**Kick-off: wheeled desk companion robot**

We are starting a small wheeled companion robot for hobbyists. They buy it as a kit, build it at the kitchen table, program it, and mend it themselves when something wears out. They want a character that wanders about the desk, shows two animated eyes and reacts when its top is patted. It must also be able to turn on the spot.

We expect to sell about 100 a year. It is a cheap product.

What it has to do:

- Fit within 105 mm wide, 105 mm long and 90 mm high, and weigh no more than 180 g ready to run.
- Wander at about 0.1 m/s on a smooth, level desk indoors.
- Stay on its wheels when it drives into a book, a mug or a monitor stand at that pace.
- Sit level and still when it is switched off.
- Run for 2 hours on a charge, at a mean of 1.1 W from a 5 V supply.
- Charge through USB-C, and take new software without being opened.
- Stop its wheels at once on a single press, even if the software has hung.
- Survive a careless hand: 40 N down on the button, 50 N down on the top, 10 N back against the upper part of the face, and 20 N back against whatever is low at the front.
- Go together and come apart with a soldering iron and small hand tools. The owner must be able to replace any worn or broken item without buying the rest again.

Our workshop has a laser cutter, a small mill and lathe, desktop printers and hand-soldering benches. Outside suppliers cover sheet metal, moulding, circuit boards, springs and the usual hobby electronics.

# The design

**What a bump asks of the drive**

Steady driving needs little. Ramping 148 g at 0.8 m/s², with the geared rotors counted as another 0.65 kg, takes 0.8 × 0.8 = 0.64 N, or 7 mN m a wheel on a 22 mm radius. The hard case is the robot pushing against a book: the wheels drive on, and the push at the face tries to lift the nose. So the layout must put weight forward, and the drive must be weak on purpose.

**Two driven wheels and a ball**

Two driven wheels and a ball caster steer by speed difference and spin on the spot. Four driven wheels would add two motors and two wheels, about 50 g, and save a 14 g caster. My piece-by-piece sum is about 178 g with sparse infill, so that robot would weigh 214 g against the 180 g limit. Two wheels that balance would fall over when switched off.

The wheels are stock 44 x 18 mm push-on ones. Two N20 gear motors lie back to back on one axle, with the gearbox faces 27 mm from the middle. That sets the body width at 53 mm and the width over the tyres at 91.5 mm. The caster stands 48 mm ahead of the axle.

**The cell as ballast**

The cell is the heaviest loose item, at 20 g. It could lie over the axle, but I stand it right behind the face, 50 mm forward. Over the axle, it would move the centre of mass back by 20 × 50 / 178 = 6 mm. Where it stands, I estimate the centre of mass at 22 mm ahead of the axle.

**Holding the motors back**

A 6 V, 100:1 motor on the 5 V rail runs at 78 rpm free, which is 0.18 m/s, so 0.1 m/s leaves room for control. Stalled, it would give 40 mN m, far more than the robot can use without rearing up. The driver chops the current where a 1.8 ohm sense resistor reaches 0.2 V, at 0.11 A. That leaves 49 × (0.111 − 0.05) / (0.36 − 0.05) = 9.7 mN m a wheel, still 1.4 times what the ramp needs.

**One saddle for both motors**

Separate brackets would let each motor point its own way. One printed saddle holds both cans in a single 90° vee, so the shafts share a line. Four screws draw it up across a 0.3 mm gap and press the cans' flats against the floor. Two pegs, one in a round hole and one in a slot, square it to the body. The wheels overhang on the motor shafts, with no other bearing.

**A face that takes a finger**

A 1.3 inch OLED module shows the eyes. It rises 10 mm above the lid, so only its two lower holes meet the body. A body tall enough for all four would be bigger and heavier for no other gain.

Two small rests on the front wall stop 0.3 mm behind the board. A 10 N push lands 7.4 mm above them, and the screws sit 19.6 mm below, so the screws together see 10 × 7.4 / 19.6 = 3.8 N. Without the rests, the 4 mm spacers alone would resist a 27 mm lever.

**Printed shell**

At 100 a year a mould would never pay, so the tub, lid, saddle and tail skid are filament prints. They are PETG, because PLA softens near 60 °C and the charger and motors run warm. The tub prints on its floor with walls and posts upright. The lid prints on its outer face, the saddle solid with its vees up, and the tail skid solid on its side, so that its layers run down the leg.

The lid is 2 mm thick with ribs 2.4 mm square. With 50 N at mid-span, the moment is 50 × 49 / 4 = 612 N mm. The 27 mm strip with two ribs has a section modulus of about 23 mm³, so it sees about 27 MPa, roughly half of what PETG bears.

**Caster height**

The stock caster is 22.5 mm high and the floor is 27 mm up. A 0.5 mm washer and two 2 mm hexagon spacers on each M2 screw fill the 4.5 mm and set the body level. The floor is 3.2 mm thick under the screw heads. The screw pair stands at 42° to the axle.

**A skid behind the axle**

With nothing behind the axle, a push against a slick face or a hand on the lid's rear edge would tip the robot onto its back. A printed tail skid hangs under the tub's rear wall on two screws, between the saddle's ears. Its foot stands 20 mm behind the axle and 1 mm clear of the desk, so it doesn't drag, and it ends short of the tyres, so it adds no length.

**Circuit and leads**

Wiring the modules point to point would save a board, but a kit builder would have to trace every fault through loose wires. One 45 x 52.5 mm two-layer FR4 board takes the power, controller and driver modules, with through-hole parts only, for a hand iron. Every lead to it unplugs.

Both USB-C ports look through the rear wall, one for charging and one for software. A diode keeps the software lead's 5 V from the motors. Both motors stalled take 0.22 A and the logic 0.35 A, against the supply's 2 A. The button pulls the driver's sleep pin low through a diode, so the wheels stop without software for as long as it is pressed. The software then keeps them off.

The motor leads rise through a slot in the floor, pass under the board and come round its front edge. The display's four wires drop through a slot in the lid, which a slit opens to the front edge, so they stay plugged in when the lid comes off. A touch board under the lid senses the pat. It sits between axle and caster, so a pat on it can't tip the robot back.

**Building and mending it**

Motors go into the saddle, and the saddle under the tub. Then come tail skid, wheels, caster, display, carrier board, and the cell between foam pads, with its ribbon round them. The lid is finished on the bench and plugged in, slides forward under the display's wires, and takes four screws. The cell comes out once the lid is off and the display's four sockets, which hang over it, are pulled from their pins. A motor costs more work: its plug is 4.5 mm deep and the gap ahead of the carrier is 3.4 mm, so the carrier comes out first.

**Check against the brief**

- Size: met. It is 91.5 mm wide, 89 mm long over tyres and display screws, and under 77 mm high at the wire loops, against 105, 105 and 90 mm.
- Mass: to be tested. The planning figure is 148 g, but the sum of pieces is about 178 g with sparse infill, 3 g of it for the tail skid and the cell's ribbon, and solid prints would pass the limit. The latch asked for below has to fit in the 2 g that are left.
- Pace, turning on the spot, and sitting level and still: met. The wheels reach 0.18 m/s and are driven separately. The caster's 22.5 mm and its 4.5 mm of packing match the floor's 27 mm, and the centre of mass lies between axle and caster.
- Staying up after a bump: met on paper at 0.1 m/s, thanks to the tail skid. The display's screw heads touch first, about 40 mm up. The push is 2 × 9.7 / 22 = 0.88 N, which gives 35 N mm against 0.148 × 9.81 × 22 = 32 N mm of weight at the planning figure, so a slick face lifts the nose; at 178 g it would just hold. A face with friction of 0.3 adds 0.3 × 0.88 × 67 = 18 N mm and should hold the nose down; to be tested. A shelf edge that meets the display more than 56 mm up can still lift it, and so can a bump at full speed. The tail skid then touches the desk when the caster has risen 2.4 mm. Tipping over it would lift the wheels, and then they no longer push: at the display's top edge, 71 mm up, the skid would have to carry (0.88 × 71 − 32) / 20 = 1.5 N, more than the robot's whole 1.45 N. The bump itself brings 0.5 × 0.8 × 0.1² = 4 mJ, with the geared rotors counted as 0.65 kg. Lifting the centre of mass, about 36 mm up, over the skid takes 1.45 × 19 = 28 mJ. A bump at full speed is to be tested.
- Two hours: met on paper. 3.7 Wh / 1.1 W = 3.4 h before converter losses. Two hours take 2.2 Wh, so the converter could waste 40%; 10 to 20% is usual. The 1.1 W is an estimate to be tested.
- Charging and software with the lid on: met. Each port's recess, 13.4 x 7.4 mm, takes the largest standard plug body, 12.35 x 6.5 mm, and the receptacle lies 0.2 mm behind it.
- Stop on one press: met while the software runs. Missed if it has hung: the wheels stop at once, but can start again when the button is let go. A double press cuts the 5 V rail and ends it. A latch on the carrier board must hold the sleep pin low after a press until the 5 V rail is cut; how it ignores the press that starts the rail has to be worked out.
- 40 N on the button: the lid carries it at about 25 MPa; the stock switch is to be tested.
- 50 N on the top: the lid holds between its ribs. A hand over the axle, where only one rib is near, brings it to roughly 40 MPa and puts 25 N on each overhung wheel; the lid there and the gearbox's short bush are to be tested. A hand behind the axle tips the robot back onto the tail skid, which takes 50 × 16 / 20 = 40 N when the hand is at the lid's rear edge. That lands 4 mm behind the tub, and 160 N mm is about 7 MPa in the skid.
- 10 N on the face: met by calculation. Even at the display's top edge and without the rests, it gives 10 × 31.5 = 315 N mm at the screws. Notch and holes leave 15.4 x 1.2 mm of board there, which sees 85 MPa, against some 300 MPa for FR4.
- 20 N low at the front: the moment is 20 × 22 = 440 N mm. The screw pair is skewed, so much of it bears on the edges of the 5 mm hexagon spacers, and a caster screw sees about 80 N, which is still light for M2; the bought cup is to be tested.
- Hand tools: met. Single replacements: met for wheels, display and motors, though a motor is slow, and on paper for the cell. The caster's nuts undo from below, but its screw heads lie close beside the cell and the carrier's front edge, so both come out before a normal driver can hold them. The modules must be unsoldered pin by pin, and the switch and the touch board are glued to the lid; all are to be tested. The cell has only 0.8 mm round it for a grip, and prying at a lithium pouch can start a fire. So the lower pad sticks to the cell and to a ribbon under it, never to the tub, and the ribbon lifts both out by two 6 mm tabs. A 5 mm square of removable tape under the ribbon keeps the cell from dropping out when the tub is turned over with the lid off. At 0.2 N/mm², my guess for such tape, it lets go at 25 × 0.2 = 5 N, or 2.5 N a tab; to be tested.
- Cost: not costed, so "cheap" isn't shown. Parts, prints and fence must be priced for 100 a year before release.

Other weak spots remain. Nothing senses the desk's edge, so the owner must fence it. A fall could hurt someone below or crush the cell, so the kit must include a fence too heavy for the robot to shift, and a warning never to let it wander without one. The fence is four steel strips, 500 x 30 x 3 mm, that slot together on edge into a square. They weigh 1.4 kg, and on a slick desk with friction of 0.2 they hold 1.4 × 9.81 × 0.2 = 2.7 N against the push of 0.88 N. A bump may still nudge them, so the warning also keeps the fence 50 mm in from the desk's edge. The two motor plugs are alike and can be swapped, so their leads must be marked left and right; the other three sockets on the carrier each take only their own plug. The display's four single jumper sockets can be mixed up too, so they must go on by colour.

The model that follows doesn't have the latch or the fence yet, and I won't release the kit until both are in.

design.py (build123d, millimetres) builds the pieces and their assembly, and ends with product, the parts list, where each made piece names the folder of its shop programs. Its other words: bodies: what moves as one, the first standing still; joins: how the copies of a body hold; joints: a tree, each at 0 in the pose drawn; couples: gears, screws, belts and cables; rolls: how it runs on the floor; cables: drawn only; order: each copy with the way it comes from, and how far; show: about six seconds of the product at work; along: threaded on before the wire is fixed; yearly: how many are made in a year; spec: the ratings, loads, sizes and flows of such a product; drives: what moves each axis. Part 1 of 2:

FILE: design.py
"""A two-wheeled desk companion with an OLED face and a ball caster."""
import math
from collections import namedtuple

from build123d import *


# ---------------------------------------------------------------- Sizes
# The axle lies along x at y = 0 and the face looks toward -y, so the robot's left is +x.

# Wheels: the stock push-on wheel for N20 motors
TYRE_D, TYRE_W = 44, 18
TYRE_CROWN, TYRE_SHOULDER, DISH_W, DISH_DEPTH = 1.5, 3, 2, 0.6
GROOVES, GROOVE_W, GROOVE_DEPTH, GROOVE_WAVE = 20, 2.3, 1.1, 1.3
GROOVE_END_R, GROOVE_SIDE = 18.7, 0.6
TREAD_RIB_W, TREAD_RIB_DROP = 0.8, 0.2
BEAD_W, TYRE_ROOM_R, TYRE_ROOM_FILLET = 2.7, 18.2, 2.5  # hollow carcass
RIM_D, RIM_BORE, HUB_W = 27, 22.4, 17.4
LAND_H = 1.2  # raised land between the beads
FINGERS, FINGER_GAP, FINGER_L, FINGER_TIP = 12, 2.2, 8.5, 0.9
SPOKES, SPOKE_W, SPOKE_T, BOSS_D, BOSS_L = 6, 2.4, 4, 7.5, 10.4
HUB_GRIP, HUB_MOUTH = 0.04, 1.4  # tight on the shaft's diameter; the round mouth clears the end of its flat
AXLE_Z = TYRE_D / 2
TRACK = 73.5

# N20 gear motor, 26 x 12 x 10, with a 3 mm D-shaft
MOTOR_W, MOTOR_H, GEARBOX_L, CAN_L, CAN_WALL = 12, 10, 9, 14, 0.5
END_CAP_T, END_BOSS_D, END_BOSS_H = 1.2, 5, 1
TAG_X, TAG_L, TAG_W, TAG_T = 4.2, 1.8, 1.4, 0.3
GEAR_PLATE_T, MID_PLATE_Z, PILLAR_D, PILLAR_AT = 0.8, -5.5, 2.4, (4.4, 3.4)
SHAFT_D, SHAFT_FLAT, SHAFT_L, FLAT_L, BUSH_D, BUSH_H = 3, 2.5, 10, 8, 4, 0.7
GEAR_MODULE, WHEEL_TEETH, PINION_TEETH, GEAR_PIN_D = 0.14, 38, 12, 0.8
GEAR_LINE = 143  # direction of the line through the gear pins
GEAR_PLAY = 0.04
ROTOR_D, ROTOR_SHAFT_D, MAGNET_L = 7.4, 1, 8.5
GEAR_CENTRES = GEAR_MODULE * (WHEEL_TEETH + PINION_TEETH) / 2
STAGE = WHEEL_TEETH / PINION_TEETH  # four such stages give 100:1
MOTOR_BACK = -GEARBOX_L - CAN_L
MOTOR_X = 27  # front face of the gearbox
MOTOR_VOLTS, STALL_NM, FREE_RPM, FREE_AMPS, STALL_AMPS = 6, 0.049, 96, 0.05, 0.36  # at the output shaft
RAIL_VOLTS, BRIDGE_DROP = 5, 0.1
DRIVE_SHARE = (RAIL_VOLTS - BRIDGE_DROP) / MOTOR_VOLTS
TRIP_VOLTS, SENSE_OHMS = 0.2, 1.8  # the DRV8833 chops each motor's current where its sense resistor reaches this voltage
LIMIT_NM = STALL_NM * (TRIP_VOLTS / SENSE_OHMS - FREE_AMPS) / (STALL_AMPS - FREE_AMPS)

# Tub and lid
BODY_W, BODY_L, TUB_H, BODY_R, LID_T = 53, 78, 32.4, 4, 2
FRONT_Y = -62
WALL = 2
LID_SCREW_IN = 3.2
CORNER_POST = 6.2
BED_CHAMFER, LEAD_IN = 0.3, 0.5
LIP_H, LIP_T, LIP_PLAY, LIP_END = 4.2, 1.6, 0.35, 7.2
TOUCH_FRAME_H, TOUCH_FRAME_T, LEG_HOLE = 0.8, 1.2, 2
RIB_W, RIB_H, RIB_YS = 2.4, 2.4, (-36.9, -26, -3.5)
WIRE_SLOT, WIRE_SLOT_Y, WIRE_SLIT = (18, 3.8), -40.7, 2.4  # in the lid, and open to its front edge
LEAD_SLOT, SLOT_R = (6.5, 12.5), 1.5  # in the floor
FLOOR_Z = AXLE_Z + MOTOR_H / 2
LID_Z = FLOOR_Z + TUB_H
REAR_Y = FRONT_Y + BODY_L
BODY_Y = FRONT_Y + BODY_L / 2
LIP_X = BODY_W / 2 - WALL - LIP_PLAY - LIP_T / 2
LID_SCREWS = [(sx * (BODY_W / 2 - LID_SCREW_IN), BODY_Y + sy * (BODY_L / 2 - LID_SCREW_IN)) for sy in (-1, 1) for sx in (-1, 1)]

# M2 fasteners
M2, M2_PITCH, M2_CLEAR, M2_DRILL, M2_PILOT, PILOT_DEPTH = 2, 0.4, 2.4, 2.2, 1.7, 8
NUT_AF, NUT_H, LOCK_NUT_H, NUT_PLAY = 4, 1.6, 2.2, 0.15
PAN_D, PAN_H = 4, 1.6
SHORT_SCREW, LONG_SCREW = 8, 20

# Motor saddle: one clamp for both motors, so that their shafts lie in one line
SADDLE_END, SADDLE_W, SADDLE_FLOOR = 21, 18, 2
SEAT_PLAY, END_PLAY, SEAT_START = 0.2, 0.2, 5
CLAMP_GAP = 0.3  # the screws draw the saddle across this gap, and its vees press the cans' flats on the floor
EAR_T, EAR_W, EAR_SPAN, SADDLE_SCREW_AT = 3, 7.4, 29, (12, 11.2)
KEY_LEG = 1.9  # fills the corner of the gearbox that has neither pillar nor gear, whichever flat is up
PEG_D, PEG_H, PEG_PLAY, PEG_AT = 2.2, 1.5, 0.3, (7, 7.6)
PEG_SLOT = 1.2  # the second peg's hole is this much longer, along the line between the pegs
SADDLE_BOSS, SADDLE_PILOT, BOSS_ROOF = 6, 5.6, 1  # blind, so that no screw can reach a lead
SADDLE_SCREWS = [(sx * SADDLE_SCREW_AT[0], sy * SADDLE_SCREW_AT[1]) for sx in (1, -1) for sy in (-1, 1)]
PEGS = [(s * PEG_AT[0], s * PEG_AT[1]) for s in (1, -1)]

# Tail skid: its foot stands just clear of the desk; its flange is as thick as the saddle's ears and takes the same screws
SKID_Y, SKID_CLEAR, SKID_W, SKID_T, SKID_FOOT_R = 20, 1, 12, 3.5, 1.5
SKID_START, SKID_BRACE = 9.8, 3  # the flange starts just behind the saddle
SKID_SCREWS = [(s * 3.7, 12.2) for s in (1, -1)]

# Caster: a stock ball caster on two screws
CASTER_Y, CASTER_SKEW, CASTER_HOLES = -48, -42, 23
FLANGE_D, FLANGE_T, FLANGE_EDGE, SEAM_EDGE = 29, 2.2, 0.8, 0.1
CUP_D, CUP_NOSE, CUP_Z, ROOT_R = 14.5, 2.8, 2.2, 0.4
PACKING_AF, PACKING_H = 5, 2  # hexagon packers, a size larger than the nuts, set the caster level; their bore is plain
PACKING_TURNS, NUT_TURN = (5, -12), 5  # of the two on each screw, from the floor down, and of the nut under the flange
PACKERS = len(PACKING_TURNS)
WASHER_BORE, WASHER_D, WASHER_T = 2.7, 6, 0.5  # keeps the upper packer from sinking into the floor
CASTER_BOSS_W, CASTER_BOSS_H = 10, 1.2  # thickens the floor under the screw heads
WELL_D = 4.8  # the way of each screw's head and its driver
BALL_D = 10
CUP_BORE, CUP_MOUTH, LIP_LAND, LIP_TOP, BORE_CHAMFER = 10.3, 8.8, 0.3, 1.7, 0.5
STEM_D, SEAT_ANGLE, SEAT_DEPTH, STEM_CHAMFER = 10.2, 120, 1.9, 0.5
CASTER_TOP = FLOOR_Z - WASHER_T - PACKERS * PACKING_H
CASTER_SEAM = CASTER_TOP - FLANGE_T
CUP_H = CASTER_SEAM - CUP_Z
STEM_L = CASTER_SEAM - BALL_D / 2 * (1 + 1 / math.sin(math.radians(SEAT_ANGLE / 2))) + SEAT_DEPTH
CASTER_SCREWS = [(s * CASTER_HOLES / 2 * math.cos(math.radians(CASTER_SKEW)), CASTER_Y + s * CASTER_HOLES / 2 * math.sin(math.radians(CASTER_SKEW))) for s in (1, -1)]

# 1.3 inch OLED module on its two lower screws; heights are from the board's lower edge
OLED_W, OLED_H, OLED_T, OLED_Z = 35.4, 33.5, 1.2, 37.8
OLED_HOLES, OLED_HOLE_D, OLED_HOLE_UP, HOLE_RING = (30.5, 28.5), 3, 2, (3.9, 0.05)
OLED_NOTCH = (14, 3.6)
GLASS_W, GLASS_H, GLASS_UP, GLASS_T, GLASS_LEDGE, LEDGE_T = 34.5, 22.6, 4.4, 1.6, 3.8, 0.9
FILM_MARGIN, FILM_T = 0.6, 0.2  # the polariser on the glass
FLEX_W, FLEX_TAPE_W, FLEX_T, FLEX_UP = 11.5, 14.6, 0.3, 1.6
HEADER_UP, PITCH, PIN, SPACER_H, PIN_L = 32, 2.54, 0.64, 2.5, 6  # 0.1 inch pin header
JUMPER_W, JUMPER_L = 2.5, 14
STANDOFF_H = 2  # two nylon spacers keep the parts on its back off the flat wall
BUSHING_D, BUSHING_SUNK, BUSHING_PLAY, BUSHING_EDGE = 4, 0.5, 0.4, 0.2  # each spacer sits in a shallow recess of the wall
SPIGOT_D, SPIGOT_H = 2.9, 1  # and centres the board's hole on its screw, so that the glass stays 0.5 clear of the head
REST_W, REST_H, REST_GAP, REST_X = 3, 3, 0.3, 14  # two rests behind the board take a finger's push
CHUTE_DEPTH, CHUTE_WALL = 3.2, 1.2  # for each lock nut and its screw's tip
OLED_Y = FRONT_Y - STANDOFF_H
OLED_PINS = [(k - 1.5) * PITCH for k in range(4)]
OLED_SCREWS = [(s * OLED_HOLES[0] / 2, OLED_Z + OLED_HOLE_UP) for s in (-1, 1)]

# Button: a 12 x 12 x 7.3 tactile switch with a 3.8 square stem, and its stock snap-on cap
BUTTON_Y = -32
CAP_D, CAP_H, CAP_EDGE, BRIM_D, BRIM_H, BRIM_EDGE = 11.5, 5.5, 0.8, 13, 1.4, 0.4
SWITCH_W, SWITCH_H, SWITCH_LEGS, LEG_L, PLUNGER_D = 12, 3.6, (12.5, 5), 3.5, 6.8
STEM_W, STEM_TOP, STEM_HEAD, STEM_NECK, STEM_EDGE, STROKE = 3.8, 7.3, 1, 3, 0.2, 0.3
CAP_WALL, CAP_SOCKET, CAP_PLAY = 1, 1.8, 0.05
ARM_W, ARM_T, BARB, BARB_PLAY = 2.8, 0.6, 0.35, 0.15  # two sprung arms catch under the stem's head

# Cell: it stands in a bay of its own behind the face, where its weight holds the caster down
CELL, TERRACE = (40, 10, 25), (5, 4)  # 102540 pouch, and the step that holds its protection circuit
CELL_PLAY, PARTITION = 0.8, 1.6  # all round, for tolerance and a tenth of swelling
PAD, PAD_R, HEAD_ROOM = (26, 6, 0.9), 1, 0.6  # 1 mm foam tape under the cell and over it, as the lid squeezes it
RIBBON_W, RIBBON_T, RIBBON_TAB = 6, 0.2, 6  # runs under the lower pad and up both ends of the cell, to lift it out
LEAD_NOTCH = (5, 9.4)  # in the partition
BAY = (CELL[0] + 2 * CELL_PLAY, CELL[1] + 2 * CELL_PLAY)
BAY_Z = FLOOR_Z + WALL + CASTER_BOSS_H + PAN_H + HEAD_ROOM
CELL_Y = FRONT_Y + WALL + CHUTE_DEPTH + CHUTE_WALL + BAY[1] / 2
CELL_Z = BAY_Z + RIBBON_T + PAD[2]
ROOM_FRONT, ROOM_REAR = CELL_Y + BAY[1] / 2 + PARTITION, REAR_Y - WALL

# Touch pad: all of it lies between the axle and the caster
TOUCH, TOUCH_Y = (11, 15, 1), -15  # TTP223 board

# Carrier board and its three modules
BOARD_W, BOARD_FRONT, BOARD_REAR, BOARD_T, BOARD_Z = 45, -39, 13.5, 1.6, 40
BOARD_NOTCH, BOARD_R = (2.7, 4.5), 1  # clears the rear corner posts
BOARD_SCREWS = [(sx * 19.6, y) for y in (-35, -15.5) for sx in (-1, 1)]
POST_D, WEB_T = 5.6, 1.6
BOARD_LEDGE = (2.4, 1.7)  # one under each port carries the board's rear edge
MODULE_T, MODULE_RISE, PIN_HOLE = 1, 3, 1  # each stands on pin headers with a tall strip, clear of the parts under it
POWER, POWER_X = (20, 25), 9.5
CONTROLLER, CONTROLLER_X = (18, 22.5), -10.5
DRIVER, DRIVER_AT = (20.3, 12.7), (1.5, -23.5)
POWER_AT = (POWER_X, BOARD_REAR - POWER[1] / 2)
CONTROLLER_AT = (CONTROLLER_X, BOARD_REAR - CONTROLLER[1] / 2)
POWER_PINS = [(sx * 3 * PITCH, k * PITCH) for sx in (-1, 1) for k in (3, 2, -3, -4)]
CONTROLLER_PINS = [(sx * 3 * PITCH, (3.5 - k) * PITCH) for sx in (-1, 1) for k in range(8)]
DRIVER_PINS = [((3.5 - k) * PITCH, sy * 2 * PITCH) for sy in (1, -1) for k in range(8)]
BOARD_TOP = BOARD_Z + BOARD_T

# Its wired parts: the case (pitch and hole), where the first pin stands, and the way along x to the second
RESISTOR, DO41, DO35, RADIAL, DISC = (3 * PITCH, 0.7), (3 * PITCH, 1.1), (3 * PITCH, 0.8), (2, 0.8), (2.5, 0.8)
UNDER_CONTROLLER = [(-15.4, CONTROLLER_AT[1] + y) for _, y in CONTROLLER_PINS[:5]]
WIRED = {**{name: (RESISTOR, at, 1) for name, at in zip(("R3", "R9", "R5", "R1", "R2"), UNDER_CONTROLLER)},
         "R4": (RESISTOR, (-4.85, -21.2), 1), "R6": (RESISTOR, (-7.4, -36), -1), "R7": (RESISTOR, (-7.4, -33.2), -1), "R8": (RESISTOR, (4.7, 8.6), 1),
         "D1": (DO41, (2.2, -14.2), 1), "D2": (DO35, (2.8, -24), -1), "C1": (RADIAL, (11.2, -34.5), 1),
         "C2": (DISC, (2.8, -31.5), 1), "C3": (DISC, (-2.3, -31.5), 1)}

# Two USB-C receptacles look through the rear wall: the power module's charges, and the controller's takes the firmware
USB, USB_PROUD = (8.94, 6.8, 3.2), 1.2
PORT, PORT_RECESS, RECESS_DEPTH = (9.9, 4.2, 1.2), (13.4, 7.4, 2), 1.1  # width, height and radius for a USB-C plug
PORTS = [(x, BOARD_TOP + MODULE_RISE + MODULE_T + USB[2] / 2) for x in (POWER_X, CONTROLLER_X)]

# JST connectors; end: from the last pin to the housing's end; offset: from the pin row to the housing's middle
Series = namedtuple("Series", "pitch end depth height mated pin hole offset")
PH, XH = Series(2, 1.95, 4.5, 6, 8, 0.5, 0.75, -0.55), Series(2.5, 2.45, 5.75, 7, 9.8, 0.64, 1, -0.525)
JST_WALL, JST_FLOOR, JST_TAIL = 0.5, 1.2, 3.4
# Series, pins, place and turn of each socket; only the two motors' are alike
SOCKETS = {"left motor": (PH, 2, 5, -35, 0), "right motor": (PH, 2, -2, -35, 0), "cell": (XH, 2, 17.5, -25.2, 0),
           "display": (PH, 4, -19.3, -25.2, 90), "lid": (PH, 5, -13.2, -25.2, 90)}

UP = (Align.CENTER, Align.CENTER, Align.MIN)
DOWN = (Align.CENTER, Align.CENTER, Align.MAX)


def pin_row(series, pins):
    return [(k - (pins - 1) / 2) * series.pitch for k in range(pins)]


def socket_pins(name):
    """Where a socket's pins stand on the carrier, from pin 1 on."""
    series, pins, x, y, turn = SOCKETS[name]
    return [(x + along * math.cos(math.radians(turn)), y + along * math.sin(math.radians(turn))) for along in pin_row(series, pins)]


# ---------------------------------------------------------------- Body
def make_tub():
    """The origin lies on the underside, above the middle of the axle."""
    inner_front = FRONT_Y + WALL
    post_top = BOARD_Z - FLOOR_Z
    with BuildPart() as tub:
        with BuildSketch():
            with Locations((0, BODY_Y)):
                RectangleRounded(BODY_W, BODY_L, BODY_R)
        extrude(amount=TUB_H)
        chamfer(tub.edges().group_by(Axis.Z)[0], BED_CHAMFER)
        # The room, with a screw post left standing in each rear corner
        with BuildSketch(Plane.XY.offset(WALL)):
            with Locations((0, (ROOM_FRONT + ROOM_REAR) / 2)):
                Rectangle(BODY_W - 2 * WALL, ROOM_REAR - ROOM_FRONT)
            with Locations((-BODY_W / 2, REAR_Y), (BODY_W / 2, REAR_Y)):
                RectangleRounded(2 * CORNER_POST, 2 * CORNER_POST, CORNER_POST - LID_SCREW_IN, mode=Mode.SUBTRACT)
        extrude(amount=TUB_H, mode=Mode.SUBTRACT)
        # The cell's bay, which the lid closes, with a lead-in and a notch for the cell's lead
        with BuildSketch(Plane.XY.offset(BAY_Z - FLOOR_Z)):
            with Locations((0, CELL_Y)):
                RectangleRounded(*BAY, PAD_R)
        extrude(amount=TUB_H, mode=Mode.SUBTRACT)
        chamfer(tub.edges(Select.LAST).group_by(Axis.Z)[-1], BED_CHAMFER)
        with BuildSketch(Plane.XZ.offset(-ROOM_FRONT)):
            with Locations((CELL[0] / 2 - LEAD_NOTCH[0] / 2, TUB_H)):
                SlotOverall(2 * LEAD_NOTCH[1], LEAD_NOTCH[0], rotation=90)
        extrude(amount=PARTITION + PAD_R, mode=Mode.SUBTRACT)
        # Beside the bay, two grooves take the front ends of the lid's lips
        with Locations((-LIP_X, BODY_Y, TUB_H), (LIP_X, BODY_Y, TUB_H)):
            Box(LIP_T + 2 * LIP_PLAY, BODY_L - 2 * (LIP_END - LIP_PLAY), LIP_H + LIP_PLAY, align=DOWN, mode=Mode.SUBTRACT)
        # Posts for the carrier board, webbed to the side walls, and two ledges on the rear wall
        with BuildSketch(Plane.XY.offset(WALL)):
            for x, y in BOARD_SCREWS:
                wall_x = math.copysign(BODY_W / 2 - WALL / 2, x)
                with Locations((x, y)):
                    Circle(POST_D / 2)
                with Locations(((x + wall_x) / 2, y)):
                    Rectangle(abs(wall_x - x), WEB_T)
            with Locations(*[(x, ROOM_REAR) for x, _ in PORTS]):
                Rectangle(*BOARD_LEDGE, align=(Align.CENTER, Align.MAX))
        extrude(amount=post_top - WALL)
        # Bosses for the saddle and the tail skid, and a thicker floor and two wells for the caster's screws
        with Locations(*[(x, y, WALL) for x, y in SADDLE_SCREWS + SKID_SCREWS]):
            Box(SADDLE_BOSS, SADDLE_BOSS, SADDLE_PILOT + BOSS_ROOF - WALL, align=UP)
        with BuildSketch(Plane.XY.offset(WALL)):
            with Locations((0, CASTER_Y)):
                SlotCenterToCenter(CASTER_HOLES, CASTER_BOSS_W, rotation=CASTER_SKEW)
        extrude(amount=CASTER_BOSS_H)
        with BuildSketch(Plane.XY.offset(WALL + CASTER_BOSS_H)):
            with Locations(*CASTER_SCREWS):
                Circle(WELL_D / 2)
        extrude(amount=TUB_H, mode=Mode.SUBTRACT)
        # Behind the display: two rests on 45 degree feet, and for each screw a hole and its spacer's recess
        rest = STANDOFF_H - REST_GAP
        with BuildSketch(*[Plane.YZ.offset(x) for x in (-REST_X, REST_X)]):
            Polygon((FRONT_Y, TUB_H), (FRONT_Y - rest, TUB_H), (FRONT_Y - rest, TUB_H - REST_H), (FRONT_Y, TUB_H - REST_H - rest), align=None)
        extrude(amount=REST_W / 2, both=True)
        with Locations(*[Location((x, FRONT_Y, z - FLOOR_Z), (90, 0, 0)) for x, z in OLED_SCREWS]):
            CounterBoreHole(M2_CLEAR / 2, (BUSHING_D + BUSHING_PLAY) / 2, BUSHING_SUNK, WALL)
        # Each lock nut drops down a chute that keeps it from turning, and its screw's tip from the cell
        with BuildSketch(Plane.XZ.offset(-inner_front)):
            with Locations(*[(x, z - FLOOR_Z) for x, z in OLED_SCREWS]):
                RegularPolygon(NUT_AF / 2 + NUT_PLAY, 6, major_radius=False, rotation=30)
                Rectangle(NUT_AF + 2 * NUT_PLAY, TUB_H, align=(Align.CENTER, Align.MIN))
        extrude(amount=-CHUTE_DEPTH, mode=Mode.SUBTRACT)
        # The two USB-C ports
        for outline, depth in ((PORT, WALL), (PORT_RECESS, RECESS_DEPTH)):
            with BuildSketch(Plane.XZ.offset(-REAR_Y)):
                with Locations(*[(x, z - FLOOR_Z) for x, z in PORTS]):
                    RectangleRounded(*outline)
            extrude(amount=depth, mode=Mode.SUBTRACT)
        # Floor: the motor leads' slot with its edges broken, and holes for the caster, the saddle and the tail skid
        with BuildSketch():
            RectangleRounded(*LEAD_SLOT, SLOT_R)
        extrude(amount=WALL, mode=Mode.SUBTRACT)
        chamfer(tub.edges(Select.LAST).filter_by(Plane.XY), LEAD_IN)
        with BuildSketch():
            with Locations(*CASTER_SCREWS):
                Circle(M2_CLEAR / 2)
        extrude(amount=WALL + CASTER_BOSS_H, mode=Mode.SUBTRACT)
        with Locations(*[Location((x, y, 0), (180, 0, 0)) for x, y in SADDLE_SCREWS + SKID_SCREWS]):
            CounterSinkHole(M2_PILOT / 2, M2_CLEAR / 2, SADDLE_PILOT, 90)
        # One of the saddle's pegs has a round hole, and the other a slot
        with BuildSketch():
            with Locations(PEGS[0]):
                Circle((PEG_D + PEG_PLAY) / 2)
            with Locations(PEGS[1]):
                SlotCenterToCenter(PEG_SLOT, PEG_D + PEG_PLAY, rotation=math.degrees(math.atan2(PEG_AT[1], PEG_AT[0])))
        extrude(amount=WALL, mode=Mode.SUBTRACT)
        chamfer(tub.edges(Select.LAST).group_by(Axis.Z)[0], BED_CHAMFER)
        with Locations(*[(x, y, TUB_H) for x, y in LID_SCREWS], *[(x, y, post_top) for x, y in BOARD_SCREWS]):
            CounterSinkHole(M2_PILOT / 2, M2_CLEAR / 2, PILOT_DEPTH, 90)
    return tub.part


def make_lid():
    """The origin lies on the face that rests on the tub."""
    lip_y = ROOM_REAR - LIP_PLAY - LIP_T / 2
    with BuildPart() as lid:
        with BuildSketch():
            with Locations((0, BODY_Y)):
                RectangleRounded(BODY_W, BODY_L, BODY_R)
        extrude(amount=LID_T)
        chamfer(lid.edges().filter_by(Plane.XY), BED_CHAMFER)
        # Three lips locate the lid in the tub, and stiffen it
        with BuildSketch():
            with Locations((-LIP_X, BODY_Y), (LIP_X, BODY_Y)):
                Rectangle(LIP_T, BODY_L - 2 * LIP_END)
            with Locations((0, lip_y)):
                Rectangle(BODY_W - 2 * LIP_END, LIP_T)
        extrude(amount=-LIP_H)
        chamfer(lid.edges().group_by(Axis.Z)[0], BED_CHAMFER)
        # Ribs on both sides of the button and the touch board take a hand's push to the side walls
        with Locations(*[(0, y) for y in RIB_YS]):
            Box(2 * (LIP_X - LIP_T / 2 + BED_CHAMFER), RIB_W, RIB_H, align=DOWN)
        # A low frame locates the touch board
        with BuildSketch():
            with Locations((0, TOUCH_Y)):
                RectangleRounded(TOUCH[0] + 2 * (LIP_PLAY + TOUCH_FRAME_T), TOUCH[1] + 2 * (LIP_PLAY + TOUCH_FRAME_T), TOUCH_FRAME_T)
                Rectangle(TOUCH[0] + 2 * LIP_PLAY, TOUCH[1] + 2 * LIP_PLAY, mode=Mode.SUBTRACT)
        extrude(amount=-TOUCH_FRAME_H)
        with BuildSketch():
            with Locations(*LID_SCREWS):
                Circle(M2_CLEAR / 2)
            with Locations((0, BUTTON_Y)):
                with GridLocations(*SWITCH_LEGS, 2, 2):
                    Circle(LEG_HOLE / 2)  # for the switch's legs
        extrude(amount=LID_T, mode=Mode.SUBTRACT)
        # The display wires' slot, with its edges broken; they pass in and out through the slit, and stay plugged in
        with BuildSketch():
            with Locations((0, WIRE_SLOT_Y)):
                RectangleRounded(*WIRE_SLOT, SLOT_R)
        extrude(amount=LID_T, mode=Mode.SUBTRACT)
        chamfer(lid.edges(Select.LAST).filter_by(Plane.XY), LEAD_IN)
        with BuildSketch():
            with Locations((0, WIRE_SLOT_Y)):
                Rectangle(WIRE_SLIT, WIRE_SLOT_Y - FRONT_Y, align=(Align.CENTER, Align.MAX))
            with Locations((0, FRONT_Y)):
                RegularPolygon(WIRE_SLIT, 4)
        extrude(amount=LID_T, mode=Mode.SUBTRACT)
    return lid.part


def can_outline(play=0.0):
    """The section of an N20 can: round, with two flats."""
    with BuildSketch() as outline:
        Circle(MOTOR_W / 2 + play)
        Rectangle(2 * MOTOR_W, MOTOR_H + 2 * play, mode=Mode.INTERSECT)
    return outline.sketch


def make_motor_saddle():
    """The origin lies in the middle of the axle, which runs along X."""
    top, low, side = MOTOR_H / 2 - CLAMP_GAP, -MOTOR_H / 2 - SEAT_PLAY, MOTOR_W / 2 + SEAT_PLAY
    vee = MOTOR_W / 2 * math.sqrt(2)  # how far below the axle the flanks of a 90 degree vee meet
    plate_x, ear_z, ear_out = MOTOR_X - GEARBOX_L, top - EAR_T, (EAR_SPAN - SADDLE_W) / 2
    with BuildPart() as saddle:
        with Locations((0, 0, top)):
            Box(2 * SADDLE_END, SADDLE_W, top - low + SADDLE_FLOOR, align=DOWN)
        # Four ears on 45 degree feet
        with BuildSketch(Plane.YZ.offset(SADDLE_SCREW_AT[0]), Plane.YZ.offset(-SADDLE_SCREW_AT[0])):
            Polygon((EAR_SPAN / 2, top), (-EAR_SPAN / 2, top), (-EAR_SPAN / 2, ear_z), (-SADDLE_W / 2, ear_z - ear_out),
                    (SADDLE_W / 2, ear_z - ear_out), (EAR_SPAN / 2, ear_z), align=None)
        extrude(amount=EAR_W / 2, both=True)
        # The vee for both cans, with a lead-in
        with BuildSketch(Plane.YZ):
            flank = [(vee + low, low), (side, side - vee), (side, top - BED_CHAMFER), (side + BED_CHAMFER, top)]
            Polygon(*flank, *[(-y, z) for y, z in reversed(flank)], align=None)
        extrude(amount=SADDLE_END, both=True, mode=Mode.SUBTRACT)
        # Room for the end caps and the gearboxes; each back plate lies between the vee's end and a key
        with Locations((0, 0, low)):
            Box(2 * SEAT_START, 2 * side, MOTOR_H, align=UP, mode=Mode.SUBTRACT)
        for s in (1, -1):
            with BuildSketch(Plane.YZ.offset(s * (plate_x - END_PLAY))):
                Rectangle(2 * side, -2 * low)
            extrude(amount=s * GEARBOX_L, mode=Mode.SUBTRACT)
            with BuildSketch(Plane.YZ.offset(s * SADDLE_END)):
                Polygon((s * side, low), (s * side, low + KEY_LEG), (s * (side - KEY_LEG), low), align=None)
            extrude(amount=SADDLE_END - plate_x - GEAR_PLATE_T - END_PLAY, dir=(-s, 0, 0))
        # Two pegs square it to the tub
        with Locations(*[(x, y, top) for x, y in PEGS]):
            Cylinder(PEG_D / 2, CLAMP_GAP + PEG_H, align=UP)
        chamfer(saddle.edges().group_by(Axis.Z)[-1], BED_CHAMFER)
        with Locations(*[(x, y, ear_z) for x, y in SADDLE_SCREWS]):
            Cylinder(M2_CLEAR / 2, EAR_T, align=UP, mode=Mode.SUBTRACT)
            Cylinder(PAN_D / 2 + NUT_PLAY, ear_out, align=DOWN, mode=Mode.SUBTRACT)
    return saddle.part


def make_tail_skid():
    """The origin lies on the face that meets the tub, above the middle of the axle."""
    front, back, foot = SKID_Y - SKID_T / 2, SKID_Y + SKID_T / 2, SKID_CLEAR - FLOOR_Z
    with BuildPart() as skid:
        with BuildSketch(Plane.YZ) as section:
            Polygon((back, 0), (SKID_START, 0), (SKID_START, -EAR_T), (front - SKID_BRACE, -EAR_T), (front, -EAR_T - SKID_BRACE),
                    (front, foot), (back, foot), align=None)
            fillet(section.vertices().group_by(Axis.Y)[0], SKID_FOOT_R)
        extrude(amount=SKID_W / 2, both=True)
        with Locations(*[(x, y, -EAR_T) for x, y in SKID_SCREWS]):
            Cylinder(M2_CLEAR / 2, EAR_T, align=UP, mode=Mode.SUBTRACT)
    return skid.part


def make_cell_pad():
    with BuildPart() as pad:
        with BuildSketch():
            RectangleRounded(PAD[0], PAD[1], PAD_R)
        extrude(amount=PAD[2])
    return pad.part


def make_cell_ribbon():
    """The origin lies on the underside, below the middle of the cell; the two tabs lie folded over the cell's ends."""
    width, height = CELL[0] + CELL_PLAY, CELL_Z - BAY_Z + CELL[2] + (PAD[2] + RIBBON_T) / 2
    with BuildPart() as ribbon:
        with BuildSketch(Plane.XZ):
            Rectangle(width, height, align=(Align.CENTER, Align.MIN))
            with Locations((0, RIBBON_T)):
                Rectangle(width - 2 * RIBBON_T, height - 2 * RIBBON_T, align=(Align.CENTER, Align.MIN), mode=Mode.SUBTRACT)
                Rectangle(width - 2 * RIBBON_TAB, height, align=(Align.CENTER, Align.MIN), mode=Mode.SUBTRACT)
        extrude(amount=RIBBON_W / 2, both=True)
    return ribbon.part


# ---------------------------------------------------------------- Wheel (bought)
def tyre_section(radius, half, shoulder):
    """A crowned section with round shoulders, from the bead seat outward."""
    seat = RIM_D / 2
    with BuildSketch() as section:
        with BuildLine():
            Polyline((radius - TYRE_CROWN, -half), (seat, -half), (seat, half), (radius - TYRE_CROWN, half))
            ThreePointArc((radius - TYRE_CROWN, half), (radius, 0), (radius - TYRE_CROWN, -half))
        make_face()
        fillet(section.vertices().group_by(Axis.X)[-1], shoulder)
    return Plane.XZ * section.sketch


def groove_outline():
    """One S-shaped cross groove, as seen from outside the tread."""
    end, half = TYRE_W / 2 + 0.75, GROOVE_W / 2
    with BuildSketch() as groove:
        with BuildLine():
            for side in (-half, half):
                ThreePointArc((side, -end), (side - GROOVE_WAVE, -end / 2), (side, 0))
                ThreePointArc((side, 0), (side + GROOVE_WAVE, end / 2), (side, end))
            Line((-half, -end), (half, -end))
            Line((-half, end), (half, end))
        make_face()
    return Plane.YZ.offset(GROOVE_END_R) * groove.sketch


def tyre_room():
    """The section of the hollow between the beads."""
    with BuildSketch() as room:
        with Locations((RIM_BORE / 2, 0)):
            Rectangle(TYRE_ROOM_R - RIM_BORE / 2, TYRE_W - 2 * BEAD_W, align=(Align.MIN, Align.CENTER))
        fillet(room.vertices().group_by(Axis.X)[-1], TYRE_ROOM_FILLET)
    return Plane.XZ * room.sketch


def make_tyre():
    """Z is the axle; the origin lies in the middle plane."""
    radius, groove = TYRE_D / 2, groove_outline()
    with BuildPart() as tyre:
        revolve(tyre_section(radius, TYRE_W / 2, TYRE_SHOULDER), Axis.Z)
        extrude([Rot(0, 0, k * 360 / GROOVES) * groove.face() for k in range(GROOVES)], amount=radius - GROOVE_END_R + 1, mode=Mode.SUBTRACT)
        # The carcass is the floor of the grooves, and a thin rib crosses them
        revolve(tyre_section(radius - GROOVE_DEPTH, TYRE_W / 2 - GROOVE_SIDE, TYRE_SHOULDER - GROOVE_DEPTH), Axis.Z)
        Cylinder(radius - TREAD_RIB_DROP, TREAD_RIB_W)
        revolve(tyre_room(), Axis.Z, mode=Mode.SUBTRACT)
        Cylinder(RIM_D / 2, TYRE_W, mode=Mode.SUBTRACT)
        # Each sidewall is dished toward its bead
        with Locations(Pos(0, 0, TYRE_W / 2), Rot(180, 0, 0) * Pos(0, 0, TYRE_W / 2)):
            Cone(RIM_D / 2, RIM_D / 2 + DISH_W, DISH_DEPTH, align=DOWN, mode=Mode.SUBTRACT)
    return tyre.part


def shaft_outline(play=0.0):
    """The section of the N20's D-shaft; the flat faces +X."""
    with BuildSketch() as outline:
        Circle((SHAFT_D + play) / 2)
        with Locations((SHAFT_FLAT - SHAFT_D / 2 + play / 2, 0)):
            Rectangle(SHAFT_D, SHAFT_D, align=(Align.MIN, Align.CENTER), mode=Mode.SUBTRACT)
    return outline.sketch


def make_wheel_hub():
    """Z is the axle, from the motor toward the face."""
    bore, rim, land = RIM_BORE / 2, RIM_D / 2, RIM_D / 2 + LAND_H
    bead = BEAD_W - (TYRE_W - HUB_W) / 2
    shaft_in = MOTOR_X + SHAFT_L - (TRACK - HUB_W) / 2
    with BuildPart() as hub:
        with BuildSketch(Plane.XZ) as section:
            Polygon((bore, 0), (rim - LEAD_IN, 0), (rim, LEAD_IN), (rim, bead), (land, bead + LAND_H), (land, HUB_W - bead - LAND_H),
                    (rim, HUB_W - bead), (rim, HUB_W), (bore, HUB_W), align=None)
            fillet(section.vertices().group_by(Axis.Y)[-1], FINGER_TIP)
        revolve(axis=Axis.Z)
        with BuildSketch(Plane.XY.offset(HUB_W)):
            with PolarLocations(rim, FINGERS, 180 / FINGERS):
                Rectangle(2 * (land - bore), FINGER_GAP)
        extrude(amount=-FINGER_L, mode=Mode.SUBTRACT)
        with BuildSketch():
            with PolarLocations(rim / 2, SPOKES):
                Rectangle(bore, SPOKE_W)
        extrude(amount=SPOKE_T)
        Cylinder(BOSS_D / 2, BOSS_L, align=UP)
        # Blind D-bore, a push fit on the N20 shaft, whose end stops on its floor
        extrude(shaft_outline(-HUB_GRIP), amount=shaft_in, mode=Mode.SUBTRACT)
        Cylinder((SHAFT_D + HUB_GRIP) / 2, HUB_MOUTH, align=UP, mode=Mode.SUBTRACT)
        Cone(SHAFT_D / 2 + LEAD_IN, SHAFT_D / 2, LEAD_IN, align=UP, mode=Mode.SUBTRACT)
    return hub.part


# ---------------------------------------------------------------- Caster (bought)
def make_caster_cup():
    """The origin lies in the mouth."""
    flange, cup, bore, mouth = FLANGE_D / 2, CUP_D / 2, CUP_BORE / 2, CUP_MOUTH / 2
    under = CUP_H - FLANGE_T
    with BuildPart() as part:
        with BuildSketch(Plane.XZ) as section:
            Polygon((mouth, 0), (cup, 0), (cup, under), (flange, under), (flange, CUP_H - SEAM_EDGE), (flange - SEAM_EDGE, CUP_H),
                    (bore + BORE_CHAMFER, CUP_H), (bore, CUP_H - BORE_CHAMFER), (bore, LIP_TOP), (mouth, LIP_LAND), align=None)
            for corner, radius in (((cup, 0), CUP_NOSE), ((cup, under), ROOT_R), ((flange, under), FLANGE_EDGE)):
                fillet(section.vertices().sort_by_distance(corner)[0], radius)
        revolve(axis=Axis.Z)
        with Locations((0, 0, CUP_H)):
            with GridLocations(CASTER_HOLES, 0, 2, 1):
                Hole(M2_DRILL / 2)
    return part.part


def make_caster_plate():
    """The origin lies on the face that meets the cup; the stem points down to the ball."""
    flange, stem = FLANGE_D / 2, STEM_D / 2
    seat = SEAT_DEPTH * math.tan(math.radians(SEAT_ANGLE / 2))
    with BuildPart() as part:
        with BuildSketch(Plane.XZ) as section:
            Polygon((0, SEAT_DEPTH - STEM_L), (seat, -STEM_L), (stem - STEM_CHAMFER, -STEM_L), (stem, STEM_CHAMFER - STEM_L), (stem, 0),
                    (flange - SEAM_EDGE, 0), (flange, SEAM_EDGE), (flange, FLANGE_T), (0, FLANGE_T), align=None)
            for corner, radius in (((stem, 0), ROOT_R), ((flange, FLANGE_T), FLANGE_EDGE)):
                fillet(section.vertices().sort_by_distance(corner)[0], radius)
        revolve(axis=Axis.Z)
        with Locations((0, 0, FLANGE_T)):
            with GridLocations(CASTER_HOLES, 0, 2, 1):
                Hole(M2_DRILL / 2)
    return part.part


def make_caster_ball():
    with BuildPart() as ball:
        Sphere(BALL_D / 2)
    return ball.part


# ---------------------------------------------------------------- Gear motor (bought)
# Its parts share one origin, the middle of the gearbox's front face, with the shaft along +Z.
GEAR_PINS = [(s * GEAR_CENTRES * math.cos(math.radians(GEAR_LINE)), s * GEAR_CENTRES * math.sin(math.radians(GEAR_LINE))) for s in (1, -1)]


def gear_outline(teeth, phase):
    # Spur teeth with straight flanks
    pitch_r = GEAR_MODULE * teeth / 2
    flank = [(pitch_r - 1.25 * GEAR_MODULE, 0.8), (pitch_r, 0.65), (pitch_r + 0.9 * GEAR_MODULE, 0.25)]
    tooth = [(r, -half) for r, half in flank] + flank[::-1]
    turns = [(r, 2 * math.pi * (k + phase) / teeth + half * GEAR_MODULE / pitch_r) for k in range(teeth) for r, half in tooth]
    with BuildSketch() as outline:
        Polygon(*[(r * math.cos(a), r * math.sin(a)) for r, a in turns], align=None)
    return outline.sketch


def make_gearbox_frame():
    back = -GEARBOX_L
    with BuildPart() as frame:
        with BuildSketch(Plane.XY.offset(-GEAR_PLATE_T), Plane.XY.offset(MID_PLATE_Z), Plane.XY.offset(back)):
            RectangleRounded(MOTOR_W, MOTOR_H, 0.7)
        extrude(amount=GEAR_PLATE_T)
        # The middle plate is cut away round the first pinion
        with Locations((-MOTOR_W / 2, MOTOR_H / 2, MID_PLATE_Z)):
            Box(9, 8.4, GEAR_PLATE_T, align=UP, mode=Mode.SUBTRACT)
        with Locations((*PILLAR_AT, 0), (-PILLAR_AT[0], -PILLAR_AT[1], 0)):
            Cylinder(PILLAR_D / 2, GEARBOX_L, align=DOWN)
        with Locations((*GEAR_PINS[0], 0)):
            Cylinder(GEAR_PIN_D / 2, GEARBOX_L, align=DOWN)
        with Locations((*GEAR_PINS[1], 0)):
            Cylinder(GEAR_PIN_D / 2, -MID_PLATE_Z, align=DOWN)
        with Locations((0, 0, MID_PLATE_Z)):
            Cylinder(GEAR_PIN_D / 2, 3.5, align=UP)
        Cylinder(BUSH_D / 2, BUSH_H, align=UP)
        with Locations((0, 0, -GEAR_PLATE_T)):
            Cylinder(SHAFT_D / 2 + GEAR_PLAY / 2, GEAR_PLATE_T + BUSH_H, align=UP, mode=Mode.SUBTRACT)
            with GridLocations(9, 0, 2, 1):
                Cylinder(0.8, GEAR_PLATE_T, align=UP, mode=Mode.SUBTRACT)  # two M1.6 holes, unused
        with Locations((0, 0, back)):
            Cylinder(1.2, GEAR_PLATE_T, align=UP, mode=Mode.SUBTRACT)
    return frame.part


def gear_cluster(hub, wheel, pinion):
    """A wheel and a pinion on one hub; hub and wheel are given by their two ends along the pin, and the pinion by its far end."""
    wheel_teeth, pinion_teeth = gear_outline(WHEEL_TEETH, 0.5), gear_outline(PINION_TEETH, 0)
    with BuildPart() as cluster:
        extrude(Pos(0, 0, wheel[0]) * wheel_teeth, amount=wheel[1] - wheel[0])
        extrude(Pos(0, 0, wheel[1]) * pinion_teeth, amount=pinion - wheel[1])
        with Locations((0, 0, hub[0])):
            Cylinder(0.62, hub[1] - hub[0], align=UP)
            Cylinder(GEAR_PIN_D / 2 + GEAR_PLAY / 2, hub[1] - hub[0], align=UP, mode=Mode.SUBTRACT)
    return cluster.part


def make_first_gear():
    return gear_cluster((-8.15, -0.85), (-7.9, -7.2), -3.8)


def make_second_gear():
    return gear_cluster((-4.65, -2.65), (-4.5, -3.9), -2.8)


def make_third_gear():
    return gear_cluster((-4.65, -0.85), (-3.6, -2.8), -1)


def make_output_shaft():
    teeth = gear_outline(WHEEL_TEETH, 0.5)
    with BuildPart() as shaft:
        extrude(Pos(0, 0, -2.6) * teeth, amount=1.75)
        with Locations((0, 0, -1)):
            Cylinder(SHAFT_D / 2, 1 + SHAFT_L - FLAT_L, align=UP)
        extrude(shaft_outline(), amount=SHAFT_L)
        chamfer(shaft.edges().group_by(Axis.Z)[-1], 0.2)
        with Locations((0, 0, -2.6)):
            Cylinder(GEAR_PIN_D / 2 + GEAR_PLAY / 2, 0.7, align=UP, mode=Mode.SUBTRACT)
    return shaft.part


def make_motor_can():
    outside, inside = can_outline(), can_outline(-CAN_WALL)
    with BuildPart() as can:
        extrude(Pos(0, 0, MOTOR_BACK) * outside, amount=CAN_L)
        extrude(Pos(0, 0, MOTOR_BACK) * inside, amount=CAN_L - 1, mode=Mode.SUBTRACT)
        with Locations((0, 0, -GEARBOX_L)):
            Hole(ROTOR_SHAFT_D / 2 + GEAR_PLAY / 2)
        # Two dents in each flat hold the magnets
        for side in (1, -1):
            with BuildSketch(Plane.XZ.offset(side * MOTOR_H / 2)):
                with Locations((0, MOTOR_BACK + CAN_L / 2)):
                    with GridLocations(4.4, 0, 2, 1):
                        SlotOverall(5, 0.8, rotation=90)
            extrude(amount=0.2, both=True, mode=Mode.SUBTRACT)
    return can.part


def make_motor_magnet():
    inside = can_outline(-CAN_WALL)
    with BuildPart() as magnet:
        with BuildSketch(Plane.XY.offset(-GEARBOX_L - 2)):
            add(inside)
            Circle(ROTOR_D / 2 + 0.25, mode=Mode.SUBTRACT)
            with Locations((2.2, 0)):
                Rectangle(MOTOR_W, MOTOR_W, align=(Align.MIN, Align.CENTER), mode=Mode.INTERSECT)
        extrude(amount=-MAGNET_L)
    return magnet.part


def make_motor_rotor():
    teeth, front = gear_outline(PINION_TEETH, 0), -GEARBOX_L - 1.05
    with BuildPart() as rotor:
        # Three wound poles, the commutator, the shaft and its pinion
        with BuildSketch(Plane.XY.offset(-GEARBOX_L - 2)):
            Circle(ROTOR_D / 2)
            with PolarLocations(ROTOR_D / 2, 3):
                Rectangle(4.4, 0.9, mode=Mode.SUBTRACT)
        extrude(amount=-MAGNET_L)
        with Locations((0, 0, front)):
            Cylinder(1, front - MOTOR_BACK - 0.05, align=DOWN)
        with Locations((0, 0, MOTOR_BACK - END_CAP_T)):
            Cylinder(ROTOR_SHAFT_D / 2, CAN_L + END_CAP_T + 1, align=UP)
        extrude(Pos(0, 0, -8.1) * teeth, amount=1.2)
    return rotor.part


def make_motor_end_cap():
    outside = can_outline()
    with BuildPart() as cap:
        extrude(Pos(0, 0, MOTOR_BACK) * outside, amount=-END_CAP_T)
        with Locations((0, 0, MOTOR_BACK)):
            Cylinder(END_BOSS_D / 2, END_CAP_T + END_BOSS_H, align=DOWN)
            Hole(ROTOR_SHAFT_D / 2 + GEAR_PLAY / 2)
            with GridLocations(2 * TAG_X, 0, 2, 1):
                Box(TAG_T, TAG_W, END_CAP_T, align=DOWN, mode=Mode.SUBTRACT)
    return cap.part


def make_motor_tag():
    """A solder tag, with its brush on the commutator."""
    tip = MOTOR_BACK - END_CAP_T - TAG_L
    with BuildPart() as tag:
        with Locations((TAG_X, 0, tip)):
            Box(TAG_T, TAG_W, TAG_L + END_CAP_T + 1.5, align=UP)
        with Locations((TAG_X, 0, MOTOR_BACK + 0.7)):
            Box(TAG_X - 1.02, TAG_T, 0.8, align=(Align.MAX, Align.CENTER, Align.MIN))
        with Locations((TAG_X, 0, tip + 0.7)):
            Cylinder(0.35, 1, rotation=(0, 90, 0), mode=Mode.SUBTRACT)
    return tag.part


# ---------------------------------------------------------------- Display (bought)
# Its parts share one origin, the middle of the board's lower rear edge; Y is up and +Z is the face.
def make_display_board():
    with BuildPart() as board:
        with BuildSketch():
            RectangleRounded(OLED_W, OLED_H, 0.4, align=(Align.CENTER, Align.MIN))
            Rectangle(*OLED_NOTCH, align=(Align.CENTER, Align.MIN), mode=Mode.SUBTRACT)
            with Locations((0, OLED_HOLE_UP + OLED_HOLES[1] / 2)):
                with GridLocations(*OLED_HOLES, 2, 2):
                    Circle(OLED_HOLE_D / 2, mode=Mode.SUBTRACT)
            with Locations(*[(x, HEADER_UP) for x in OLED_PINS]):
                Rectangle(PIN, PIN, mode=Mode.SUBTRACT)
        extrude(amount=OLED_T)
        # A plated ring round each open hole
        with BuildSketch(Plane.XY.offset(OLED_T)):
            with Locations((0, OLED_HOLE_UP + OLED_HOLES[1])):
                with GridLocations(OLED_HOLES[0], 0, 2, 1):
                    Circle(HOLE_RING[0] / 2)
                    Circle(OLED_HOLE_D / 2, mode=Mode.SUBTRACT)
        extrude(amount=HOLE_RING[1])
        # Regulator and chip parts on the back
        with Locations((-10, 20)):
            Box(3, 1.6, 1.1, align=DOWN)
        with Locations((3, 17)):
            with GridLocations(2.4, 4, 7, 2):
                Box(0.8, 1.6, 0.8, align=DOWN)
    return board.part


def make_display_glass():
    with BuildPart() as glass:
        with Locations((0, GLASS_UP, OLED_T)):
            Box(GLASS_W, GLASS_H, LEDGE_T, align=(Align.CENTER, Align.MIN, Align.MIN))
        with Locations((0, GLASS_UP + GLASS_LEDGE, OLED_T)):
            Box(GLASS_W, GLASS_H - GLASS_LEDGE, GLASS_T - FILM_T, align=(Align.CENTER, Align.MIN, Align.MIN))
        with Locations((0, GLASS_UP + (GLASS_LEDGE + GLASS_H) / 2, OLED_T)):
            Box(GLASS_W - 2 * FILM_MARGIN, GLASS_H - GLASS_LEDGE - 2 * FILM_MARGIN, GLASS_T, align=UP)
    return glass.part


def make_display_flex():
    """The panel's tail, folded through the board's notch, with its tape on the ledge."""
    ledge = OLED_T + LEDGE_T
    with BuildPart() as flex:
        with BuildSketch(Plane.YZ):
            with Locations((FLEX_UP, ledge / 2)):
                SlotOverall(20, ledge + 2 * FLEX_T, align=(Align.MIN, Align.CENTER))
            with Locations((FLEX_UP + FLEX_T, ledge / 2)):
                SlotOverall(22, ledge, align=(Align.MIN, Align.CENTER), mode=Mode.SUBTRACT)
            Rectangle(2 * (GLASS_UP + 2), 10, mode=Mode.INTERSECT)
        extrude(amount=FLEX_W / 2, both=True)
        with BuildSketch(Plane.XY.offset(ledge)):
            with Locations((0, OLED_NOTCH[1])):
                RectangleRounded(FLEX_TAPE_W, 3.6, 0.5, align=(Align.CENTER, Align.MIN))
        extrude(amount=2 * FLEX_T)
    return flex.part


def make_display_header():
    with BuildPart() as header:
        with BuildSketch():
            with Locations(*[(x, HEADER_UP) for x in OLED_PINS]):
                Rectangle(PITCH, PITCH)
                Rectangle(PIN, PIN, mode=Mode.SUBTRACT)
        extrude(amount=-SPACER_H)
    return header.part


def make_display_pin():
    """A header pin with its solder joint; the origin lies on the board's back."""
    with BuildPart() as pin:
        with Locations((0, 0, OLED_T + 1.4)):
            Box(PIN, PIN, 1.4 + OLED_T + SPACER_H + PIN_L, align=DOWN)
        with Locations((0, 0, OLED_T)):
            Cone(0.95, 0.5, 0.9, align=UP)
    return pin.part


def make_jumper_socket():
    """The origin lies in the mouth; the wire leaves along -Z."""
    with BuildPart() as socket:
        Box(JUMPER_W, JUMPER_W, JUMPER_L, align=DOWN)
        Box(PIN - 0.02, PIN - 0.02, PIN_L + 1, align=DOWN, mode=Mode.SUBTRACT)
        with Locations((0, 0, -JUMPER_L)):
            Box(1.7, 1.7, 2, align=UP, mode=Mode.SUBTRACT)
        with Locations((0, -JUMPER_W / 2, -5)):
            Box(1.5, 0.8, 4, mode=Mode.SUBTRACT)  # latch window
    return socket.part


# ---------------------------------------------------------------- Electrics
# Boards, cell, switch and connectors
def make_carrier_board():
    """The origin lies on the underside, above the middle of the axle."""
    with BuildPart() as board:
        with BuildSketch() as outline:
            Polygon(*board_corners(), align=None)
            fillet(outline.vertices(), BOARD_R)
            with Locations(*BOARD_SCREWS):
                Circle(M2_DRILL / 2, mode=Mode.SUBTRACT)
            for at, pins in ((POWER_AT, POWER_PINS), (CONTROLLER_AT, CONTROLLER_PINS), (DRIVER_AT, DRIVER_PINS)):
                with Locations(*[(at[0] + x, at[1] + y) for x, y in pins]):
                    Circle(PIN_HOLE / 2, mode=Mode.SUBTRACT)
            for name, (series, *_) in SOCKETS.items():
                with Locations(*socket_pins(name)):
                    Circle(series.hole / 2, mode=Mode.SUBTRACT)
            for (pitch, hole), (x, y), way in WIRED.values():
                with Locations((x, y), (x + way * pitch, y)):
                    Circle(hole / 2, mode=Mode.SUBTRACT)
        extrude(amount=BOARD_T)
    return board.part


def board_corners():
    half, step = BOARD_W / 2, BOARD_REAR - BOARD_NOTCH[1]
    right = [(half, BOARD_FRONT), (half, step), (half - BOARD_NOTCH[0], step), (half - BOARD_NOTCH[0], BOARD_REAR)]
    return right + [(-x, y) for x, y in reversed(right)]


def usb_shell():
    """A USB-C receptacle that lies on z = 0 with its mouth toward +Y."""
    mouth = Plane((0, USB[1] / 2, USB[2] / 2), x_dir=(1, 0, 0), z_dir=(0, -1, 0))
    with BuildPart() as shell:
        with BuildSketch(mouth):
            RectangleRounded(USB[0], USB[2], 1.3)
        extrude(amount=USB[1])
        with BuildSketch(mouth):
            RectangleRounded(8.34, 2.56, 1)
            Rectangle(6.7, 0.7, mode=Mode.SUBTRACT)
        extrude(amount=6.2, mode=Mode.SUBTRACT)
    return shell.part

def module(size, pins, parts, usb=False):
    """A bought module on 0.1 inch pin headers, uncut. parts: x, y, width, length, height; usb: its +Y end has a receptacle."""
    top, shell = MODULE_RISE + MODULE_T, usb_shell()
    with BuildPart() as unit:
        with BuildSketch(Plane.XY.offset(MODULE_RISE)):
            RectangleRounded(*size, 0.8)
        extrude(amount=MODULE_T)
        with Locations(*pins):
            Box(PITCH, PITCH, MODULE_RISE, align=UP)
        with Locations(*[(x, y, -PIN_L) for x, y in pins]):
            Box(PIN, PIN, PIN_L + MODULE_RISE + 3, align=UP)
        for x, y, w, l, h in parts:
            with Locations((x, y, top)):
                Box(w, l, h, align=UP)
        if usb:
            with Locations((0, size[1] / 2 + USB_PROUD - USB[1] / 2, top)):
                add(shell)
    return unit.part


def make_power_module():
    # Coil, IP5306, capacitors and four lamps
    parts = [(0, -7.5, 7, 7, 3), (-1, 0, 5, 4, 1.5), (-2, 4.5, 2, 1.3, 1.2), (2, 4.5, 2, 1.3, 1.2), (-6, -1, 1.3, 2, 1.2)]
    return module(POWER, POWER_PINS, parts + [(7, y, 1.6, 0.8, 0.6) for y in (-4, -2, 0, 2)], usb=True)


def make_driver_module():
    # DRV8833, its capacitors and the transistor that guards against a reversed supply
    return module(DRIVER, DRIVER_PINS, [(-1.5, 0, 5, 4.4, 1.1), (3.5, 1.5, 1.3, 2, 1.2), (3.5, -1.5, 1.3, 2, 1.2), (7, 0, 1.6, 3, 1.1), (-6, 0, 0.8, 1.6, 0.8)])


def make_controller_module():
    # ESP32-C3, crystal, regulator, boot and reset keys and the antenna
    parts = [(0, -3, 5, 5, 0.9), (-4.5, -4, 2, 2.5, 0.8), (4.7, -3, 1.6, 3, 1.1), (-3, 2.6, 4, 3, 1.8), (3, 2.6, 4, 3, 1.8), (0, -9.5, 7, 2, 1.2)]
    return module(CONTROLLER, CONTROLLER_PINS, parts, usb=True)


def make_touch_board():
    """The origin lies on the pad, which faces the lid."""
    with BuildPart() as board:
        with BuildSketch():
            RectangleRounded(TOUCH[0], TOUCH[1], 0.5)
        extrude(amount=-TOUCH[2])
        with Locations((0, 1, -TOUCH[2])):
            Box(2.9, 1.6, 1.1, align=DOWN)
            with GridLocations(7, 3, 2, 2):
                Box(0.8, 1.6, 0.6, align=DOWN)
        with Locations((0, 1.5 - TOUCH[1] / 2, -TOUCH[2])):
            with GridLocations(PITCH, 0, 3, 1):
                Cylinder(0.8, 1.2, align=DOWN)  # solder joints
    return board.part


def make_cell():
    """A pouch that stands on its long edge, with its protection circuit taped in at the +X end."""
    with BuildPart() as cell:
        Box(*CELL, align=UP)
        fillet(cell.edges().filter_by(Axis.X), 1.5)
        with Locations((CELL[0] / 2, CELL[1] / 2)):
            Box(2 * TERRACE[0], 2 * TERRACE[1], CELL[2], align=UP, mode=Mode.SUBTRACT)
    return cell.part


def make_switch_body():
    with BuildPart() as body:
        with BuildSketch():
            RectangleRounded(SWITCH_W, SWITCH_W, 0.6)
        extrude(amount=SWITCH_H)
        with Locations((0, 0, SWITCH_H)):
            Cylinder(PLUNGER_D / 2 + 0.05, 1.6 + STROKE, align=DOWN, mode=Mode.SUBTRACT)
            with GridLocations(9, 9, 2, 2):
                Cylinder(0.7, 0.3, align=UP)
        with Locations((0, 0, 1.5)):
            with GridLocations(*SWITCH_LEGS, 2, 2):
                Box(0.6, 1, LEG_L + 1.5, align=DOWN)
    return body.part


def make_switch_plunger():
    with BuildPart() as plunger:
        with Locations((0, 0, SWITCH_H - 1.6)):
            Cylinder(PLUNGER_D / 2, 2.2, align=UP)
        with Locations((0, 0, STEM_TOP)):
            Box(STEM_NECK, STEM_NECK, STEM_TOP - SWITCH_H, align=DOWN)
            Box(STEM_W, STEM_W, STEM_HEAD, align=DOWN)
        chamfer(plunger.edges().group_by(Axis.Z)[-1], STEM_EDGE)
    return plunger.part


def make_button_cap():
    """The origin lies in the middle of the brim's underside."""
    roof, side, catch = CAP_H - CAP_WALL, STEM_W / 2 + CAP_PLAY, CAP_SOCKET - STEM_HEAD - BARB_PLAY
    with BuildPart() as cap:
        Cylinder(CAP_D / 2, CAP_H, align=UP)
        fillet(cap.edges().group_by(Axis.Z)[-1], CAP_EDGE)
        Cylinder(BRIM_D / 2, BRIM_H, align=UP)
        fillet(cap.edges().filter_by(GeomType.CIRCLE).group_by(SortBy.RADIUS)[-1], BRIM_EDGE)
        # Inside: a post that bears on the stem, two cheeks that keep the cap square, and two barbed arms
        Cylinder(CAP_D / 2 - CAP_WALL, roof, align=UP, mode=Mode.SUBTRACT)
        with Locations((0, 0, roof)):
            Box(ARM_W, 2 * (side + ARM_T), roof, align=DOWN)
        Box(ARM_W, 2 * side, CAP_SOCKET, align=UP, mode=Mode.SUBTRACT)
        with BuildSketch(Plane.XZ):
            Polygon((side, 0), (side + ARM_T, 0), (side + ARM_T, roof), (side, roof), (side, catch), (side - BARB, catch), align=None)
            mirror(about=Plane.YZ)
        extrude(amount=ARM_W / 2, both=True)
    return cap.part


def make_socket(series, pins):
    """JST top-entry header, with its key slot toward +Y."""
    width = (pins - 1) * series.pitch + 2 * series.end
    with BuildPart() as socket:
        with Locations((0, series.offset)):
            Box(width, series.depth, series.height, align=UP)
            with Locations((0, 0, JST_FLOOR)):
                Box(width - 2 * JST_WALL, series.depth - 2 * JST_WALL, series.height, align=UP, mode=Mode.SUBTRACT)
            with Locations((0, series.depth / 2, JST_FLOOR + 1)):
                Box(width - 4, 2, series.height, align=UP, mode=Mode.SUBTRACT)
        with Locations(*[(x, 0, -JST_TAIL) for x in pin_row(series, pins)]):
            Box(series.pin, series.pin, JST_TAIL + 5, align=UP)
    return socket.part
